**Hand-over: air cylinder for guided pushers**

I visited a builder of packaging machines, who also supplies textile and woodworking plants. They need a compact, round, double-acting air cylinder for pushers and flaps that run on their own guides. They would take 20,000 a year, all alike.

**Work**
- Stroke at least 50 mm; the slide has room for 53.
- At 6 bar, at least 250 N out and 200 N back after friction. It must start at 2 bar.
- Up to 500 mm/s with a 0.5 kg load, and up to 5 N sideways at the rod end.
- 20 cycles a minute, two shifts, on filtered air without oil.
- Their relief valve opens at 10 bar. Every cylinder is tested at 15 bar.
- Their strap-on magnetic switches must sense the piston from outside. The bands close on a round body of 25 to 30 mm.
- -10 to 60 °C, dust, and wiping with water and mild detergent.
- No more than 320 g with its nuts, because some swing with the load.
- Body and nuts within a 40 mm circle, fittings aside.
- Fitters swap a failed cylinder whole.

**Fit**
- Nose and tail to ISO 6432: M22x1.5, 22 mm long, for plates 4 to 6 mm thick with holes of 22.1 to 22.5 mm.
- The tail also goes into a clevis 16 mm wide, with an 8 mm pin and ears of 10 mm radius.
- Rod end to ISO 4395: M10x1.25, 22 mm long.
- Retracted, the rod-end shoulder lies 28 ±1 mm from the front bracket's seating face and 154 ±1 mm from the tail pin.
- Two G1/8 fittings on one side, square to the pin, with studs 8 mm long and 14 mm sealing washers.

**Maker**
A general pneumatics firm: machining, grinding, presswork and assembly in house, with outside suppliers for castings, extrusions, mouldings, cold-formed parts, surface treatment, seals and standard hardware.

**Design reasoning**

## Bore and load cases

The force sets the bore. At 6 bar a 20 mm bore pushes 314 mm² x 0.6 = 188 N, which is too little. A 25 mm bore gives 491 x 0.6 = 294 N. With the 10 mm rod taken off, it pulls 247 N. Seal friction should be about 15 N, still to be tested, so I allow a tenth of the force at 6 bar.

Three loads matter for strength:
- Proof pressure puts 491 mm² x 1.5 MPa = 736 N on each cover.
- Thrust at 10 bar is 491 N.
- The blow at the end of a stroke I estimate at 1.9 kN, to be tested. Whichever end is mounted, one of the two blows has to travel through the barrel and its joints, so this is their real load, above the 736 N.

## Fitting the stroke between bracket and pin

The fixed distances leave 154 - 28 = 126 mm from bracket face to pin. I put the pin 11 mm behind the rear shoulder. That leaves 115 mm between shoulders: two covers of 25 mm, two bumpers standing 0.75 mm proud, a 13 mm piston and 50.5 mm of travel.

The standard's figure from pin to shoulder is 12 mm, and a plain shoulder at 11 would foul clevis ears beyond 11 mm radius. So the cutter that mills the tail's flats runs 1 mm into the shoulder on both sides, where the ears swing: 11 + 1 = 12 mm. The 10 mm ears clear it by 2 mm.

Adjustable air cushions would need a sleeve at each side of the piston and a needle valve in each cover. The moving mass carries only 0.5 x 0.6 kg x (0.5 m/s)² = 0.075 J, so I use plain elastic bumpers.

## Closing the body

Tie rods lose first. M4 rods outside a 26.9 mm barrel sit at least 15.5 mm from the axis, and their nuts reach a 39 mm circle. That just fits, but the rods obstruct the switch band.

Screwed covers could be opened for repair, which nobody here needs. A 1 mm pitch thread would cut about 0.54 mm out of a 0.95 mm wall, and the ports would end up wherever the thread came tight.

So the barrel's ends are rolled at 45 degrees into a groove on each cover, after the ports have been lined up. A roller then sinks a 90 degree vee into the cover's collar and throws a ridge over the barrel's lip, which keeps the lip from opening. The lip bears on about 95 mm² of projected flank, so the blow gives 1,900 / 95 = 20 MPa.

## A barrel the switch can see through

Carbon steel tube would shield the magnet. Aluminium would need a hard-coated bore, and the coating would crack at the rolled ends. Stainless 316L is non-magnetic, bends without a coating and stands the detergent. Stock tube of 26.9 mm honed to 25 leaves 0.95 mm of wall. Hoop stress at proof is 1.5 x 25 / (2 x 0.95) = 20 MPa.

The magnet ring in the piston is 24 mm across, 1.45 mm inside the barrel's outer face.

## Ports beside a 10 mm rod

The covers hold about 38.5 cm³ of metal together. In stainless they would weigh some 310 g and use up nearly all of the mass limit; in aluminium 6061-T6 they weigh about 104 g. Die castings would still need every thread and seal face machined, and their pores could leak. I turn the covers from bar, mill the flats and anodise them.

Each block is 30 mm across flats and 33.5 mm over corners. Its flat is 14.9 mm wide, enough for the 14 mm washer. Between flat and air chamber there is only 8.9 mm. The port is 8.5 mm deep: 5.7 mm of thread, then a 2.8 mm relief for the tap's lead. The 0.4 mm floor has the same pressure on both sides.

A 3 mm drilling feeds the chamber. At 500 mm/s the air in it moves at 0.5 x 491 / 7.1 = 35 m/s, which is slow enough not to throttle the stroke.

## Rod and piston

Chromed carbon steel would be bare at its threads and flats, so the rod is stainless 304, ground to 9.98 mm. Four flats, 8 mm across, take a spanner. They end just outside the nose when the rod is in, so the wiper rests on round shank.

The aluminium piston is clamped between the rod's shoulder and an M6 nut. At 5 Nm the preload is 5 / (0.2 x 0.006) = 4.2 kN, twice the blow. On the 35 mm² shoulder that is 118 MPa. In the stud it is 4,200 / 20.1 = 209 MPa, already at the yield of annealed 304, about 205 MPa, before torsion is added. So the rod needs cold-drawn bar with a higher yield specified, which isn't in the model yet. Anaerobic adhesive seals the joint and locks the nut.

## Bearings without oil

The rod runs in a PTFE-lined bush 15 mm long, with 0.04 mm of play. The other bearing is an acetal ring at the rear of the piston, where the bearing base is longest: 42 mm with the rod out. The 5 N side load then puts about 11 N on the ring and 16 N on the bush.

## Bumpers that let the piston start

A plain ring would shut the air off from most of the piston. At the front, only 54 mm² would remain inside the bumper's 13 mm bore, giving 11 N at 2 bar against some 15 N of friction. Four slots across each bumper's face let the air out to the full bore. The bumpers are TPU and snap into undercut recesses.

## Making and buying

Piston and rod ends are turned. The barrel is sawn from tube, faced, honed and polished. At 20,000 a year the mounting nut is worth cold forming from low-carbon steel, and it is nickel plated. Bumpers and wear rings are injection moulded.

I buy the bush, rod seal, piston seal, O-rings, slit magnet ring, label, rod nut and piston nut. The rubber is NBR, which suits -10 to 60 °C.

## Assembly

1. Press the bush into the front cover, then fit the rod seal, and a bumper and O-ring on each cover.
2. Glue and bolt the piston to the rod; fit its seal, magnet and wear ring, and grease them.
3. Pass the rod through the front cover from inside, with a thin sleeve holding the seal's lips off the thread.
4. Slide the barrel over piston and front spigot. Its mouths are opened to 26.2 mm, wider than the free piston seal at 26.
5. Insert the rear cover, line up the ports, roll both barrel ends and then both collars.
6. Test, then add the label and outside nuts.

## Check against the brief

**Stroke:** met. It is 50.5 mm at first touch and 52 mm with both bumpers pressed flat.

**Force at 6 bar:** met by calculation, about 265 N out and 222 N back with a tenth allowed for friction. Friction is still to be measured, and may take no more than 294 - 250 = 44 N out and 247 - 200 = 47 N back. Above that, the seals must be changed for easier ones. Starting at 2 bar is to be tested.

**Speed, side load and duty:** to be tested, with bumper life as the main question.

**10 bar working, 15 bar proof:** the barrel meets it at 20 MPa, against a yield of about 170 MPa for 316L. The rolled joints are to be tested, under the end blow as well as at proof pressure.

**Switches:** the band fits on 26.9 mm. Switching is to be tested.

**Temperature, dust and wiping:** to be tested. Rolling will craze the anodic film in the collar's vee, and the plated steel nuts will rust first if scratched. If they corrode in the test, the vee needs a lacquer and the nuts must be stainless.

**Mass:** met, 270 to 285 g.

**40 mm circle:** met, 33.5 mm over the blocks and the mounting nut.

**Whole-unit replacement:** met; the body cannot be opened.

**Mountings and rod end:** met in the sizes given. With the rear bumper pressed flat, the 28 and 154 mm become 27.25 and 153.25. That leaves 0.25 mm for the parts' tolerances, a chain to be worked out before release. Clevis ears have the standard's 12 mm beside the tail. That costs a rear bracket part of its seat: round a 22.5 mm hole about 150 mm² of 400 remain, on which the blow gives 1,900 / 150 = 13 MPa.

**Ports:** met for 8 mm studs, on one side and square to the pin. The thread is shorter than the 8.5 mm that ISO 1179 asks for, so the label limits fittings to 7 Nm. That pulls with 7 / (0.2 x 0.0097) = 3.6 kN, and even three engaged turns, about 39 mm² in shear, carry it at 3,600 / 39 = 92 MPa, under half of the alloy's 205 MPa.

design.py (build123d, millimetres) builds the pieces and their assembly, and ends with product, the parts list, where each made piece names the folder of its shop programs. Its other words: bodies: what moves as one, the first standing still; joins: how the copies of a body hold; joints: a tree, each at 0 in the pose drawn; holds_by: the pair that keeps a setting, or hand, or load; flexible: thin and springy; stops: copies that meet at the end of a range; order: each copy with the way it comes from, and how far; show: about six seconds of the product at work; stands: false if it is held, hung or bolted down; mounted: what a wall, door or bench holds; set: formed after fitting; comes_out: pulls right out; part_of: the larger machine; yearly: how many are made in a year; spec: the ratings, loads, sizes and flows of such a product.

FILE: design.py
from math import cos, degrees, radians, sin, tan

from build123d import *


BORE, STROKE = 25, 50
TRAVEL = STROKE + 0.5  # the middle of the stroke's tolerance, +1/0
EDGE = 0.3  # chamfer on turned edges

# Covers: z = 0 is the mounting shoulder, +z points into the barrel, the port looks along +x
BLOCK_D, BLOCK_AF, BLOCK_L = 33.5, 30, 16
NOSE_D, NOSE_PITCH, NOSE_L, NOSE_CHAMFER = 22, 1.5, 22, 1.1  # ISO 6432 nose and tail, M22x1.5
REGISTER_L, NOSE_RELIEF_D, NOSE_RELIEF_W = 1.5, 19.7, 2  # the register centres the bracket
TAIL_AF, PIVOT_D, PIVOT_Z = 16, 8, -11
TAIL_PLAY = 0.1  # in the clevis
EAR_RELIEF = 1  # the shoulder is milled deeper beside the tail, so clevis ears have 12 mm from the pin
PORT_D, PORT_PITCH, PORT_CORE, PORT_MOUTH, PORT_Z = 9.73, 0.907, 8.8, 10.5, 8  # ISO 228 G1/8
PORT_DEPTH, AIR_D, AIR_MOUTH = 8.5, 3, 3.4  # flat floor with the air drilling; room for an ISO 1179 stud, 8 long
PORT_RELIEF_D, PORT_RELIEF_W = 10, 2.8  # takes the tap's lead: six full turns, and no run-out to jam on
COLLAR_L = 2.5  # a 90 degree roller sinks a vee into it, which throws a ridge over the barrel's end
SPIGOT_D, SPIGOT_L, LEAD_IN = BORE - 0.05, 9, 0.7
ROLL_D, ROLL_SEAT, ROLL_ANGLE = 22.4, 0.7, 45  # groove whose flanks hold the barrel's lip both ways
ORING_BORE, ORING_CORD = 22, 1.5
ORING_ROOT, ORING_Z, ORING_W = 22.6, 21.8, 2
CHAMBER_D, CHAMBER_Z, DRILL_POINT = 12.2, 6, 140  # air way round the rod or the piston nut
MOUTH_D = 11.5  # room for the wiper lip
THROAT_D, GLAND_D, GLAND_Z, GLAND_W = 10.6, 14, -20, 4  # rod seal groove
BUSH_D, BUSH_L, BUSH_Z = 12, 15, -14  # ISO 3547 wrapped bush in an H7 seat
BUSH_GRIP, BUSH_BORE = 0.05, 10.02  # its interference, and its bore once pressed in

# Bumpers
BUMPER_D, BUMPER_BORE, BUMPER_H, BUMPER_PROUD = 19, 13, 3, 0.75  # 95 Shore A
BEAD_D, BEAD_H, BEAD_LEAD = 19.8, 1.2, 0.7  # snaps into the cover's undercut
UNDERCUT_D, UNDERCUT_W = 20, 1.3
AIR_SLOTS, AIR_SLOT_W = 4, 2.5  # let air onto the whole piston while it lies on the bumper

# Piston: z = 0 bears on the rod's shoulder; a groove is (root diameter, z, width)
PISTON_D, PISTON_L = 24.4, 13
SEAT_D, SEAT_DEPTH, STUD_HOLE, HOLE_EDGE = 7, 9.5, 6.2, 0.2  # leave broad faces for shoulder and nut
SEAL_GROOVE, MAGNET_GROOVE, WEAR_GROOVE = (19, 1.2, 2.5), (19, 4.8, 3), (22.4, 8.8, 3)
SEAL_H, SEAL_W = 3.5, 2.1
MAGNET_D, WEAR_D, RING_PLAY, RING_SLIT = 24, 24.8, 0.2, 1.2

# Rod: z = 0 is its tip
ROD_D, ROD_OUT = 10, 50
SHANK_D = 9.98  # 10 f7, for the bush
TIP_PITCH, TIP_L, TIP_CHAMFER = 1.25, 22, 0.9  # ISO 4395 rod end, M10x1.25
CREST_D = 9.95  # 6g, under the shank, so the thread passes clear of the bush's lining
TIP_RELIEF_D, RELIEF_W = 8.2, 2
FLATS_AF, FLATS_L, FLATS_R, FLATS_RAMP = 8, 4, 1, 30  # the ramps lead the seal's lip up onto the shank
SEAT_L, SEAT_PLAY = 9, 0.05  # room for the adhesive
STUD_D, STUD_PITCH, STUD_L, STUD_THREAD, STUD_CHAMFER = 6, 1, 11, 9.4, 0.7  # runs out, with no relief

# Barrel, label and nuts
BARREL_D = 26.9
FUNNEL_D, FUNNEL_L = 26.2, 1.6  # lead-in that opens wider than O-rings and piston seal
LABEL_L, LABEL_W, LABEL_T, LABEL_R = 40, 18, 0.1, 0.5
NUT_AF, NUT_H, NUT_CROWN_D, NUT_CHAMFER = 29, 7, 26, 30
WASHER_FACE_D, WASHER_FACE_H = 27, 0.5
ROD_NUT_AF, ROD_NUT_H, ROD_NUT_Z = 17, 6, 15.5
PISTON_NUT_AF, PISTON_NUT_H = 10, 5.2  # ISO 4032 M6

PORTS_UP, ROD_TURN, NUT_TURN, ROD_NUT_TURN = 40, 10, 30, -15

PORT_THREAD = PORT_DEPTH - PORT_RELIEF_W
BARREL_Z = BLOCK_L + COLLAR_L
WALL = (BARREL_D - BORE) / 2
LIP_Z = BARREL_Z + ROLL_SEAT
FLANK_Z, KNEE_Z = (LIP_Z + (d - ROLL_D) / 2 / tan(radians(ROLL_ANGLE)) for d in (SPIGOT_D, BORE))
INNER_Z = BLOCK_L + SPIGOT_L
BUMPER_Z = INNER_Z + BUMPER_PROUD - BUMPER_H
PISTON_Z = INNER_Z + BUMPER_PROUD + TRAVEL
BODY_L = PISTON_Z + PISTON_L + BUMPER_PROUD + INNER_Z
SHOULDER_Z = ROD_OUT + PISTON_Z
ROD_L = SHOULDER_Z + SEAT_L + STUD_L
RAMP_H = (ROD_D - FLATS_AF) / 2
RAMP_L = RAMP_H / tan(radians(FLATS_RAMP))
EYE_Y = (TAIL_AF - TAIL_PLAY) / 2
POINT_H = CHAMBER_D / 2 / tan(radians(DRILL_POINT / 2))
LABEL_WRAP = degrees(2 * LABEL_W / (BARREL_D + LABEL_T))

# Turned outlines as (radius, z), each from the free end inward
NOSE = [(NOSE_D / 2 - NOSE_CHAMFER, -NOSE_L), (NOSE_D / 2, NOSE_CHAMFER - NOSE_L), (NOSE_D / 2, 0),
        (BLOCK_D / 2 - EDGE, 0), (BLOCK_D / 2, EDGE)]
SPIGOT = [(SPIGOT_D / 2 - EDGE, INNER_Z), (SPIGOT_D / 2, INNER_Z - LEAD_IN), (SPIGOT_D / 2, FLANK_Z),
          (ROLL_D / 2, LIP_Z)]
COLLAR = [(ROLL_D / 2 + ROLL_SEAT / tan(radians(ROLL_ANGLE)), BARREL_Z), (BARREL_D / 2, BARREL_Z)]
BLOCK_END = [(BARREL_D / 2, BLOCK_L), (BLOCK_D / 2 - EDGE, BLOCK_L), (BLOCK_D / 2, BLOCK_L - EDGE)]
RECESS = [(BUMPER_D / 2 + EDGE, INNER_Z), (BUMPER_D / 2, INNER_Z - LEAD_IN), (BUMPER_D / 2, BUMPER_Z)]
SHANK_R, SEAT_R = SHANK_D / 2, (SEAT_D - SEAT_PLAY) / 2
TIP = [(CREST_D / 2 - TIP_CHAMFER, 0), (CREST_D / 2, TIP_CHAMFER), (CREST_D / 2, TIP_L - RELIEF_W)]
STUD = [(STUD_D / 2 - STUD_CHAMFER, ROD_L), (STUD_D / 2, ROD_L - STUD_CHAMFER), (STUD_D / 2, ROD_L - STUD_L),
        (SEAT_R, ROD_L - STUD_L - LEAD_IN), (SEAT_R, SHOULDER_Z)]

# The joint as rolled: the outside of the barrel's lip from its tip, and the collar closed down on it
ROLL_SIN, ROLL_COS = sin(radians(ROLL_ANGLE)), cos(radians(ROLL_ANGLE))
LIP = [(ROLL_D / 2 + back * ROLL_SIN + out * ROLL_COS, LIP_Z + back * ROLL_COS - out * ROLL_SIN)
       for back, out in ((0, (BARREL_D - FUNNEL_D) / 2), (FUNNEL_L, WALL))]
ROLLED_COLLAR = [*LIP, (BARREL_D / 2, LIP_Z), (BARREL_D / 2, BARREL_Z),
                 ((BARREL_D - COLLAR_L) / 2, BLOCK_L + COLLAR_L / 2)]


def half_section(*points):
    """A face of (radius, z) corners, to revolve about z."""
    with BuildSketch(Plane.XZ) as sketch:
        Polygon(*points, align=None)
    return sketch.sketch


def band(outer, inner, z, width):
    """The half section of a plain ring or groove."""
    return half_section((inner / 2, z), (outer / 2, z), (outer / 2, z + width), (inner / 2, z + width))


def cover(collar):
    """What both covers share: thread, block, collar (as turned or as rolled), spigot, bumper recess and port."""
    port = Plane((BLOCK_AF / 2, 0, PORT_Z), z_dir=(1, 0, 0))
    with BuildPart() as part:
        revolve(half_section((0, -NOSE_L), *NOSE, *reversed(SPIGOT + collar + BLOCK_END), (0, INNER_Z)))
        revolve(band(NOSE_D, NOSE_RELIEF_D, -REGISTER_L, -NOSE_RELIEF_W), mode=Mode.SUBTRACT)
        revolve(band(BORE, ORING_ROOT, ORING_Z, ORING_W), mode=Mode.SUBTRACT)
        revolve(half_section((0, INNER_Z), *RECESS, (0, BUMPER_Z)), mode=Mode.SUBTRACT)
        revolve(band(UNDERCUT_D, 0, BUMPER_Z, UNDERCUT_W), mode=Mode.SUBTRACT)
        Box(BLOCK_AF, BLOCK_AF, BODY_L, mode=Mode.INTERSECT)
        with Locations(port):
            CounterSinkHole(PORT_D / 2, PORT_MOUTH / 2, PORT_THREAD, 90)
        with BuildSketch(port.offset(-PORT_DEPTH)):
            Circle(PORT_RELIEF_D / 2)
        extrude(amount=PORT_RELIEF_W, mode=Mode.SUBTRACT)
        with Locations(port.offset(-PORT_DEPTH)):
            CounterSinkHole(AIR_D / 2, AIR_MOUTH / 2, BLOCK_AF / 2 - PORT_DEPTH, 90)
    return part.part


def make_front_cover(collar=ROLLED_COLLAR):
    with BuildPart() as part:
        add(cover(collar))
        Hole(THROAT_D / 2)
        with Locations(Plane.XY.offset(INNER_Z)):
            CounterBoreHole(BUSH_D / 2, CHAMBER_D / 2, INNER_Z - BUSH_Z - BUSH_L, INNER_Z - BUSH_Z)
        with Locations(Plane.YX.offset(NOSE_L)):
            CounterSinkHole(MOUTH_D / 2, MOUTH_D / 2 + EDGE, NOSE_L + GLAND_Z, 90)
        revolve(band(GLAND_D, 0, GLAND_Z, GLAND_W), mode=Mode.SUBTRACT)
    return part.part


def make_rear_cover(collar=ROLLED_COLLAR):
    with BuildPart() as part:
        add(cover(collar))
        revolve(half_section((0, CHAMBER_Z - POINT_H), (CHAMBER_D / 2, CHAMBER_Z), (CHAMBER_D / 2, INNER_Z),
                             (0, INNER_Z)), mode=Mode.SUBTRACT)
        with BuildSketch(Plane.XY.offset(-NOSE_L)):
            Circle(BLOCK_D / 2 + EDGE)
            Rectangle(BLOCK_D + 1, 2 * EYE_Y, mode=Mode.SUBTRACT)
        extrude(amount=NOSE_L + EAR_RELIEF, mode=Mode.SUBTRACT)
        with Locations(*[Plane((0, side * EYE_Y, PIVOT_Z), z_dir=(0, side, 0)) for side in (1, -1)]):
            CounterSinkHole(PIVOT_D / 2, PIVOT_D / 2 + EDGE, TAIL_AF, 90)
    return part.part


def make_barrel():
    """The tube with both ends rolled down onto the flanks of the covers' grooves."""
    end = [(BORE / 2, KNEE_Z), SPIGOT[-1], *LIP, (BARREL_D / 2, KNEE_Z - WALL * tan(radians(ROLL_ANGLE / 2)))]
    with BuildPart() as part:
        revolve(half_section(*end, *[(r, BODY_L - z) for r, z in reversed(end)]))
    return part.part


def make_piston_rod():
    with BuildPart() as part:
        revolve(half_section((0, 0), *TIP, (SHANK_R - EDGE, TIP_L), (SHANK_R, TIP_L + LEAD_IN),
                             (SHANK_R, SHOULDER_Z), *reversed(STUD), (0, ROD_L)))
        revolve(band(ROD_D, TIP_RELIEF_D, TIP_L, -RELIEF_W), mode=Mode.SUBTRACT)
        with BuildSketch(*[Plane.ZX.rotated((0, 0, turn)) for turn in range(0, 360, 90)]) as flat:
            with Locations((TIP_L + FLATS_L / 2, FLATS_AF / 2)):
                Trapezoid(FLATS_L + 2 * RAMP_L, RAMP_H, 180 - FLATS_RAMP, align=(Align.CENTER, Align.MIN))
            fillet(flat.vertices().group_by(Axis.Y)[0], FLATS_R)
        extrude(amount=FLATS_AF / 2, both=True, mode=Mode.SUBTRACT)
    return part.part


def make_piston():
    with BuildPart() as part:
        revolve(band(PISTON_D, STUD_HOLE, 0, PISTON_L))
        Hole(SEAT_D / 2, SEAT_DEPTH)
        chamfer(part.edges().filter_by(GeomType.CIRCLE).group_by(SortBy.RADIUS)[-1], EDGE)
        rims = part.edges().filter_by(GeomType.CIRCLE).group_by(Axis.Z)
        chamfer([rims[end].sort_by(SortBy.RADIUS)[0] for end in (0, -1)], HOLE_EDGE)
        for groove in (SEAL_GROOVE, MAGNET_GROOVE, WEAR_GROOVE):
            revolve(band(PISTON_D, *groove), mode=Mode.SUBTRACT)
    return part.part


def make_bumper():
    with BuildPart() as part:
        revolve(band(BUMPER_D, BUMPER_BORE, 0, BUMPER_H))
        revolve(half_section((BUMPER_D / 2, 0), (BEAD_D / 2, BEAD_LEAD), (BEAD_D / 2, BEAD_H), (BUMPER_D / 2, BEAD_H)))
        with BuildSketch(Plane.XY.offset(BUMPER_H)):
            with PolarLocations(BUMPER_D / 2, AIR_SLOTS):
                Rectangle(BUMPER_D / 2, AIR_SLOT_W)
        extrude(amount=-BUMPER_PROUD, mode=Mode.SUBTRACT)
    return part.part


def slit_ring(outer, groove):
    """A ring that springs over the piston into its groove."""
    root, _, width = groove
    with BuildPart() as part:
        revolve(band(outer, root, 0, width - RING_PLAY))
        with Locations((-outer / 2, 0)):
            Box(outer, RING_SLIT, 2 * width, mode=Mode.SUBTRACT)
    return part.part


def make_wear_ring():
    return slit_ring(WEAR_D, WEAR_GROOVE)


def make_magnet():
    return slit_ring(MAGNET_D, MAGNET_GROOVE)


def make_piston_seal():
    """Two-way profile, waisted to store grease; drawn free, so it presses into the barrel."""
    with BuildPart() as part:
        with BuildSketch(Plane.XZ):
            with Locations(((SEAL_GROOVE[0] + SEAL_H) / 2, SEAL_GROOVE[2] / 2)):
                with GridLocations(SEAL_H - SEAL_W, 0, 2, 1):
                    Circle(SEAL_W / 2)
        revolve()
    return part.part


def make_rod_seal():
    """U-cup that opens toward the pressure, with a wiper lip in front; drawn free."""
    rod, gland = ROD_D / 2, GLAND_D / 2
    wiper = [(rod + 0.1, -0.3), (rod - 0.15, -1.6), (rod + 0.4, -1.6), (rod + 0.7, 0)]
    outer_lip = [(gland - 0.1, 0), (gland + 0.2, 3.2), (gland - 0.5, 3.6)]
    inner_lip = [(rod + 0.5, 3.6), (rod - 0.25, 3.2), (rod + 0.1, 1.2)]
    with BuildPart() as part:
        revolve(half_section(*wiper, *outer_lip, ((rod + gland) / 2, 1.8), *inner_lip))
    return part.part


def make_bush():
    # One plain ring, without its seam and lining
    with BuildPart() as part:
        revolve(band(BUSH_D + BUSH_GRIP, BUSH_BORE, 0, BUSH_L))
    return part.part


def make_o_ring():
    with BuildPart() as part:
        Torus((ORING_BORE + ORING_CORD) / 2, ORING_CORD / 2)
    return part.part


def hexagon(across_flats, thread, height):
    with BuildPart() as part:
        with BuildSketch():
            RegularPolygon(across_flats / 2, 6, major_radius=False)
        extrude(amount=height)
        with Locations(Plane.YX, Plane.XY.offset(height)):
            CounterSinkHole(thread / 2, thread / 2 + EDGE, height, 90)
    return part.part


def crown(face_d, z, way):
    """The half section of the cone that takes a nut's corners off."""
    return half_section((face_d / 2, z), (face_d, z), (face_d, z + way * face_d / 2 * tan(radians(NUT_CHAMFER))))


def make_mounting_nut():
    with BuildPart() as part:
        add(hexagon(NUT_AF, NOSE_D, NUT_H))
        revolve(crown(NUT_CROWN_D, 0, 1), mode=Mode.SUBTRACT)
        revolve(band(2 * NUT_AF, WASHER_FACE_D, NUT_H, -WASHER_FACE_H), mode=Mode.SUBTRACT)
    return part.part


def standard_nut(across_flats, thread, height):
    with BuildPart() as part:
        add(hexagon(across_flats, thread, height))
        revolve(crown(across_flats - EDGE, 0, 1), mode=Mode.SUBTRACT)
        revolve(crown(across_flats - EDGE, height, -1), mode=Mode.SUBTRACT)
    return part.part


def make_rod_nut():
    return standard_nut(ROD_NUT_AF, ROD_D, ROD_NUT_H)


def make_piston_nut():
    return standard_nut(PISTON_NUT_AF, STUD_D, PISTON_NUT_H)


def make_label():
    with BuildPart() as part:
        strip = band(BARREL_D + 2 * LABEL_T, BARREL_D, -LABEL_L / 2, LABEL_L)
        revolve(Rot(0, 0, -LABEL_WRAP / 2) * strip, revolution_arc=LABEL_WRAP)
        fillet(part.edges().group_by(SortBy.LENGTH)[0], LABEL_R)
    return part.part


# The cylinder lies along x, its rod to the left
FRONT = Plane((0, 0, BLOCK_D / 2), x_dir=(0, -1, 0), z_dir=(1, 0, 0)).location * Rot(0, 0, -PORTS_UP)
REAR = FRONT * Pos(0, 0, BODY_L) * Rot(180, 0, 0)
ROD = FRONT * Pos(0, 0, -ROD_OUT)
PISTON = FRONT * Pos(0, 0, PISTON_Z)

if __name__ == "__main__":
    bumper, o_ring = make_bumper(), make_o_ring()
    assembly = Compound(children=[
        FRONT * make_front_cover(),  # Front cover-1
        REAR * make_rear_cover(),  # Rear cover-1
        FRONT * make_barrel(),  # Barrel-1
        FRONT * Pos(0, 0, BODY_L / 2) * make_label(),  # Label-1
        FRONT * Pos(0, 0, BUSH_Z) * make_bush(),  # Bush-1
        FRONT * Pos(0, 0, GLAND_Z) * make_rod_seal(),  # Rod seal-1
        *[end * Pos(0, 0, BUMPER_Z) * bumper for end in (FRONT, REAR)],  # Bumper
        *[end * Pos(0, 0, ORING_Z + ORING_W / 2) * o_ring for end in (FRONT, REAR)],  # O-ring
        FRONT * Pos(0, 0, -REGISTER_L - NUT_H) * Rot(0, 0, NUT_TURN) * make_mounting_nut(),  # Mounting nut-1
        ROD * Rot(0, 0, ROD_TURN) * make_piston_rod(),  # Piston rod-1
        ROD * Pos(0, 0, ROD_NUT_Z) * Rot(0, 0, ROD_NUT_TURN) * make_rod_nut(),  # Rod nut-1
        PISTON * make_piston(),  # Piston-1
        PISTON * Pos(0, 0, SEAL_GROOVE[1]) * make_piston_seal(),  # Piston seal-1
        PISTON * Pos(0, 0, MAGNET_GROOVE[1]) * make_magnet(),  # Magnet-1
        PISTON * Pos(0, 0, WEAR_GROOVE[1]) * make_wear_ring(),  # Wear ring-1
        PISTON * Pos(0, 0, PISTON_L) * make_piston_nut(),  # Piston nut-1
    ])


def spot(place, radius, z):
    """A point of the product, on the ports' side of the axis."""
    return list((place * Pos(radius, 0, z)).position)


def thread(male, d, pitch, start, end):
    return {"male": male, "d": d, "pitch": pitch, "from": [0, 0, start], "to": [0, 0, end]}


OUT, IN = [-1, 0, 0], [1, 0, 0]
PORT_WAY = [0, -cos(radians(PORTS_UP)), sin(radians(PORTS_UP))]
NOSE_THREAD = thread(True, NOSE_D, NOSE_PITCH, -NOSE_L, -REGISTER_L - NOSE_RELIEF_W)
PORT = {"male": False, "d": PORT_D, "pitch": PORT_PITCH, "from": [BLOCK_AF / 2, 0, PORT_Z],
        "to": [BLOCK_AF / 2 - PORT_THREAD, 0, PORT_Z]}

product = {
    "name": "Double-acting mini air cylinder, ISO 6432, 25 x 50",
    "yearly": 20000,
    "pieces": {
        "Front cover": {"folder": "front_cover", "material": "aluminium 6061-T6", "finish": "anodised aluminium",
                        "threads": [NOSE_THREAD, PORT], "set": True},
        "Rear cover": {"folder": "rear_cover", "material": "aluminium 6061-T6", "finish": "anodised aluminium",
                       "threads": [NOSE_THREAD, PORT], "set": True},
        "Barrel": {"folder": "barrel", "material": "stainless steel 316L", "finish": "polished stainless steel",
                   "set": True},
        "Piston rod": {"folder": "piston_rod", "material": "stainless steel 304", "finish": "stainless steel",
                       "threads": [thread(True, ROD_D, TIP_PITCH, 0, TIP_L - RELIEF_W),
                                   thread(True, STUD_D, STUD_PITCH, ROD_L - STUD_THREAD, ROD_L)]},
        "Piston": {"folder": "piston", "material": "aluminium 6061-T6", "finish": "aluminium"},
        "Mounting nut": {"folder": "mounting_nut", "material": "cold-heading steel C10C", "finish": "nickel",
                         "threads": [thread(False, NOSE_D, NOSE_PITCH, 0, NUT_H)]},
        "Bumper": {"folder": "bumper", "material": "TPU", "finish": "#d8c9a0 plastic"},
        "Wear ring": {"folder": "wear_ring", "material": "acetal (POM)", "finish": "white plastic", "flexible": True},
        "Label": {"bought": "self-adhesive polyester label 40 x 18, printed with the fittings' limit of 7 Nm",
                  "material": "PET", "finish": "white plastic", "flexible": True},
        "Bush": {"bought": "ISO 3547 wrapped bush, PTFE-lined bronze, 10 x 12 x 15", "material": "phosphor bronze",
                 "finish": "bronze"},
        "Rod seal": {"bought": "pneumatic rod lip seal with wiper, NBR, 10 x 14 x 3.6", "material": "rubber NBR",
                     "finish": "black rubber"},
        "Piston seal": {"bought": "two-way pneumatic piston seal, NBR, 25 x 19 x 2.1", "material": "rubber NBR",
                        "finish": "black rubber"},
        "O-ring": {"bought": "ORING 22x1.5", "material": "rubber NBR", "finish": "black rubber"},
        "Magnet": {"bought": "slit magnet ring, flexible bonded ferrite, 24 x 19 x 2.8",
                   "material": "rubber-bonded ferrite", "finish": "dark grey plastic", "grams": 1.7},
        "Rod nut": {"bought": "JIS B 1181 type 3 thin hexagon nut M10x1.25", "material": "steel", "finish": "nickel",
                    "threads": [thread(False, ROD_D, TIP_PITCH, 0, ROD_NUT_H)]},
        "Piston nut": {"bought": "ISO4032 M6"},
    },
    "bodies": {
        "body": ["Front cover-1", "Barrel-1", "Rear cover-1"],
        "rod": ["Piston rod-1", "Piston-1", "Piston nut-1", "Piston seal-1", "Magnet-1", "Wear ring-1"],
        "mounting nut": ["Mounting nut-1"],
        "rod nut": ["Rod nut-1"],
    },
    "joins": [
        ["Barrel-1", "Front cover-1", "crimp"], ["Barrel-1", "Rear cover-1", "crimp"],
        ["Bush-1", "Front cover-1", "press"],
        ["Bumper-1", "Front cover-1", "snap"], ["Bumper-2", "Rear cover-1", "snap"],
        ["Magnet-1", "Piston-1", "snap"], ["Wear ring-1", "Piston-1", "snap"],
        ["Piston-1", "Piston rod-1", "glue"],  # anaerobic adhesive on activator seals; the nut carries the load
        ["Piston nut-1", "Piston rod-1", "glue"],  # 5 Nm gives 4.2 kN, twice the end blow; locked with the same
        ["Label-1", "Barrel-1", "glue"],
    ],
    "joints": [
        {"name": "stroke", "type": "turn-slide", "on": "body", "moves": "rod", "at": spot(FRONT, 0, 0), "axis": OUT,
         "range": [0, TRAVEL], "holds_by": "load"},
        {"name": "clamp", "type": "screw", "on": "body", "moves": "mounting nut", "at": spot(FRONT, 0, -REGISTER_L),
         "axis": OUT, "pitch": NOSE_PITCH, "range": [0, 360 * (NOSE_L - REGISTER_L) / NOSE_PITCH], "comes_out": True},
        {"name": "jam", "type": "screw", "on": "rod", "moves": "rod nut", "at": spot(ROD, 0, ROD_NUT_Z),
         "axis": OUT, "pitch": TIP_PITCH, "comes_out": True,
         "range": [360 * (ROD_NUT_Z + ROD_NUT_H - z) / TIP_PITCH for z in (TIP_L, 0)]},
    ],
    "stops": [
        {"joint": "stroke.slide", "at": 0, "between": ["Piston-1", "Bumper-2"]},
        {"joint": "stroke.slide", "at": TRAVEL, "between": ["Piston-1", "Bumper-1"]},
    ],
    "order": [
        {"put": ["Front cover-1"]},
        {"put": ["Bush-1"], "from": IN, "travel": 45},
        {"put": ["Rod seal-1"], "from": OUT, "travel": 10},  # folded to pass the mouth
        {"put": ["Bumper-1", "O-ring-1"], "from": IN, "travel": 10},
        {"group": "rod", "steps": [
            {"put": ["Piston rod-1"]},
            {"put": ["Piston-1"], "from": IN, "travel": 25},
            {"put": ["Piston nut-1"], "from": IN, "travel": 10},  # all three nuts are screwed on
            {"put": ["Piston seal-1"], "from": IN, "travel": 25},
            {"put": ["Magnet-1"], "from": IN, "travel": 20},
            {"put": ["Wear ring-1"], "from": IN, "travel": 15}]},
        # A sleeve 10.1 x 10.4, put in from the nose, holds the seal's lips off the thread and is then drawn
        {"put": ["@rod"], "from": IN, "travel": 80},
        {"put": ["Barrel-1"], "from": IN, "travel": 85},  # still straight, it butts on the collar
        {"group": "rear", "steps": [
            {"put": ["Rear cover-1"]},
            {"put": ["Bumper-2", "O-ring-2"], "from": OUT, "travel": 10}]},
        {"put": ["@rear"], "from": IN, "travel": 15},  # ports are lined up and both ends rolled after this
        {"put": ["Label-1"], "from": PORT_WAY, "travel": 10},
        {"put": ["Mounting nut-1"], "from": OUT, "travel": 55},
        {"put": ["Rod nut-1"], "from": OUT, "travel": 25},
    ],
    "show": [
        {"move": {"stroke.slide": TRAVEL}, "seconds": 2}, {"move": {"stroke.slide": 0}, "seconds": 2},
        {"move": {"stroke.slide": TRAVEL}, "seconds": 1}, {"move": {"stroke.slide": 0}, "seconds": 1},
    ],
    "stands": False,
    "mounted": ["Front cover-1"],  # or by the tail, which swings on the machine's own pin
    "part_of": "packaging machine",
    "spec": {
        "size": [187, None, None],
        "grams": 270,
        "mates": [
            ["Front cover-1", "mini cylinder 25", spot(FRONT, 0, 0), OUT],
            ["Rear cover-1", "mini cylinder 25", spot(REAR, 0, 0), IN],
            ["Piston rod-1", "rod thread M10x1.25"],
            ["Front cover-1", "G1/8 port", spot(FRONT, BLOCK_AF / 2, PORT_Z), PORT_WAY],
            ["Rear cover-1", "G1/8 port", spot(REAR, BLOCK_AF / 2, PORT_Z), PORT_WAY],
        ],
        "work": [{"drive": "stroke.slide", "by": "fluid", "out": "stroke.slide", "travel": STROKE,
                  "newtons": 265, "rated": 294}],  # at 6 bar; a tenth is allowed for seal friction
        "loads": [{"in": "Barrel-1", "bar": 15},  # proof pressure
                  {"joint": "stroke.slide", "newtons": 491}],  # thrust at 10 bar
        "flows": [{"of": "air", "bar": 10, "in": spot(end, BLOCK_AF / 2 - 1, PORT_Z),
                   "out": spot(end, BUMPER_D / 2, INNER_Z + 5), "open": {"stroke.slide": STROKE / 2}, "bore": AIR_D}
                  for end in (FRONT, REAR)],
    },
}
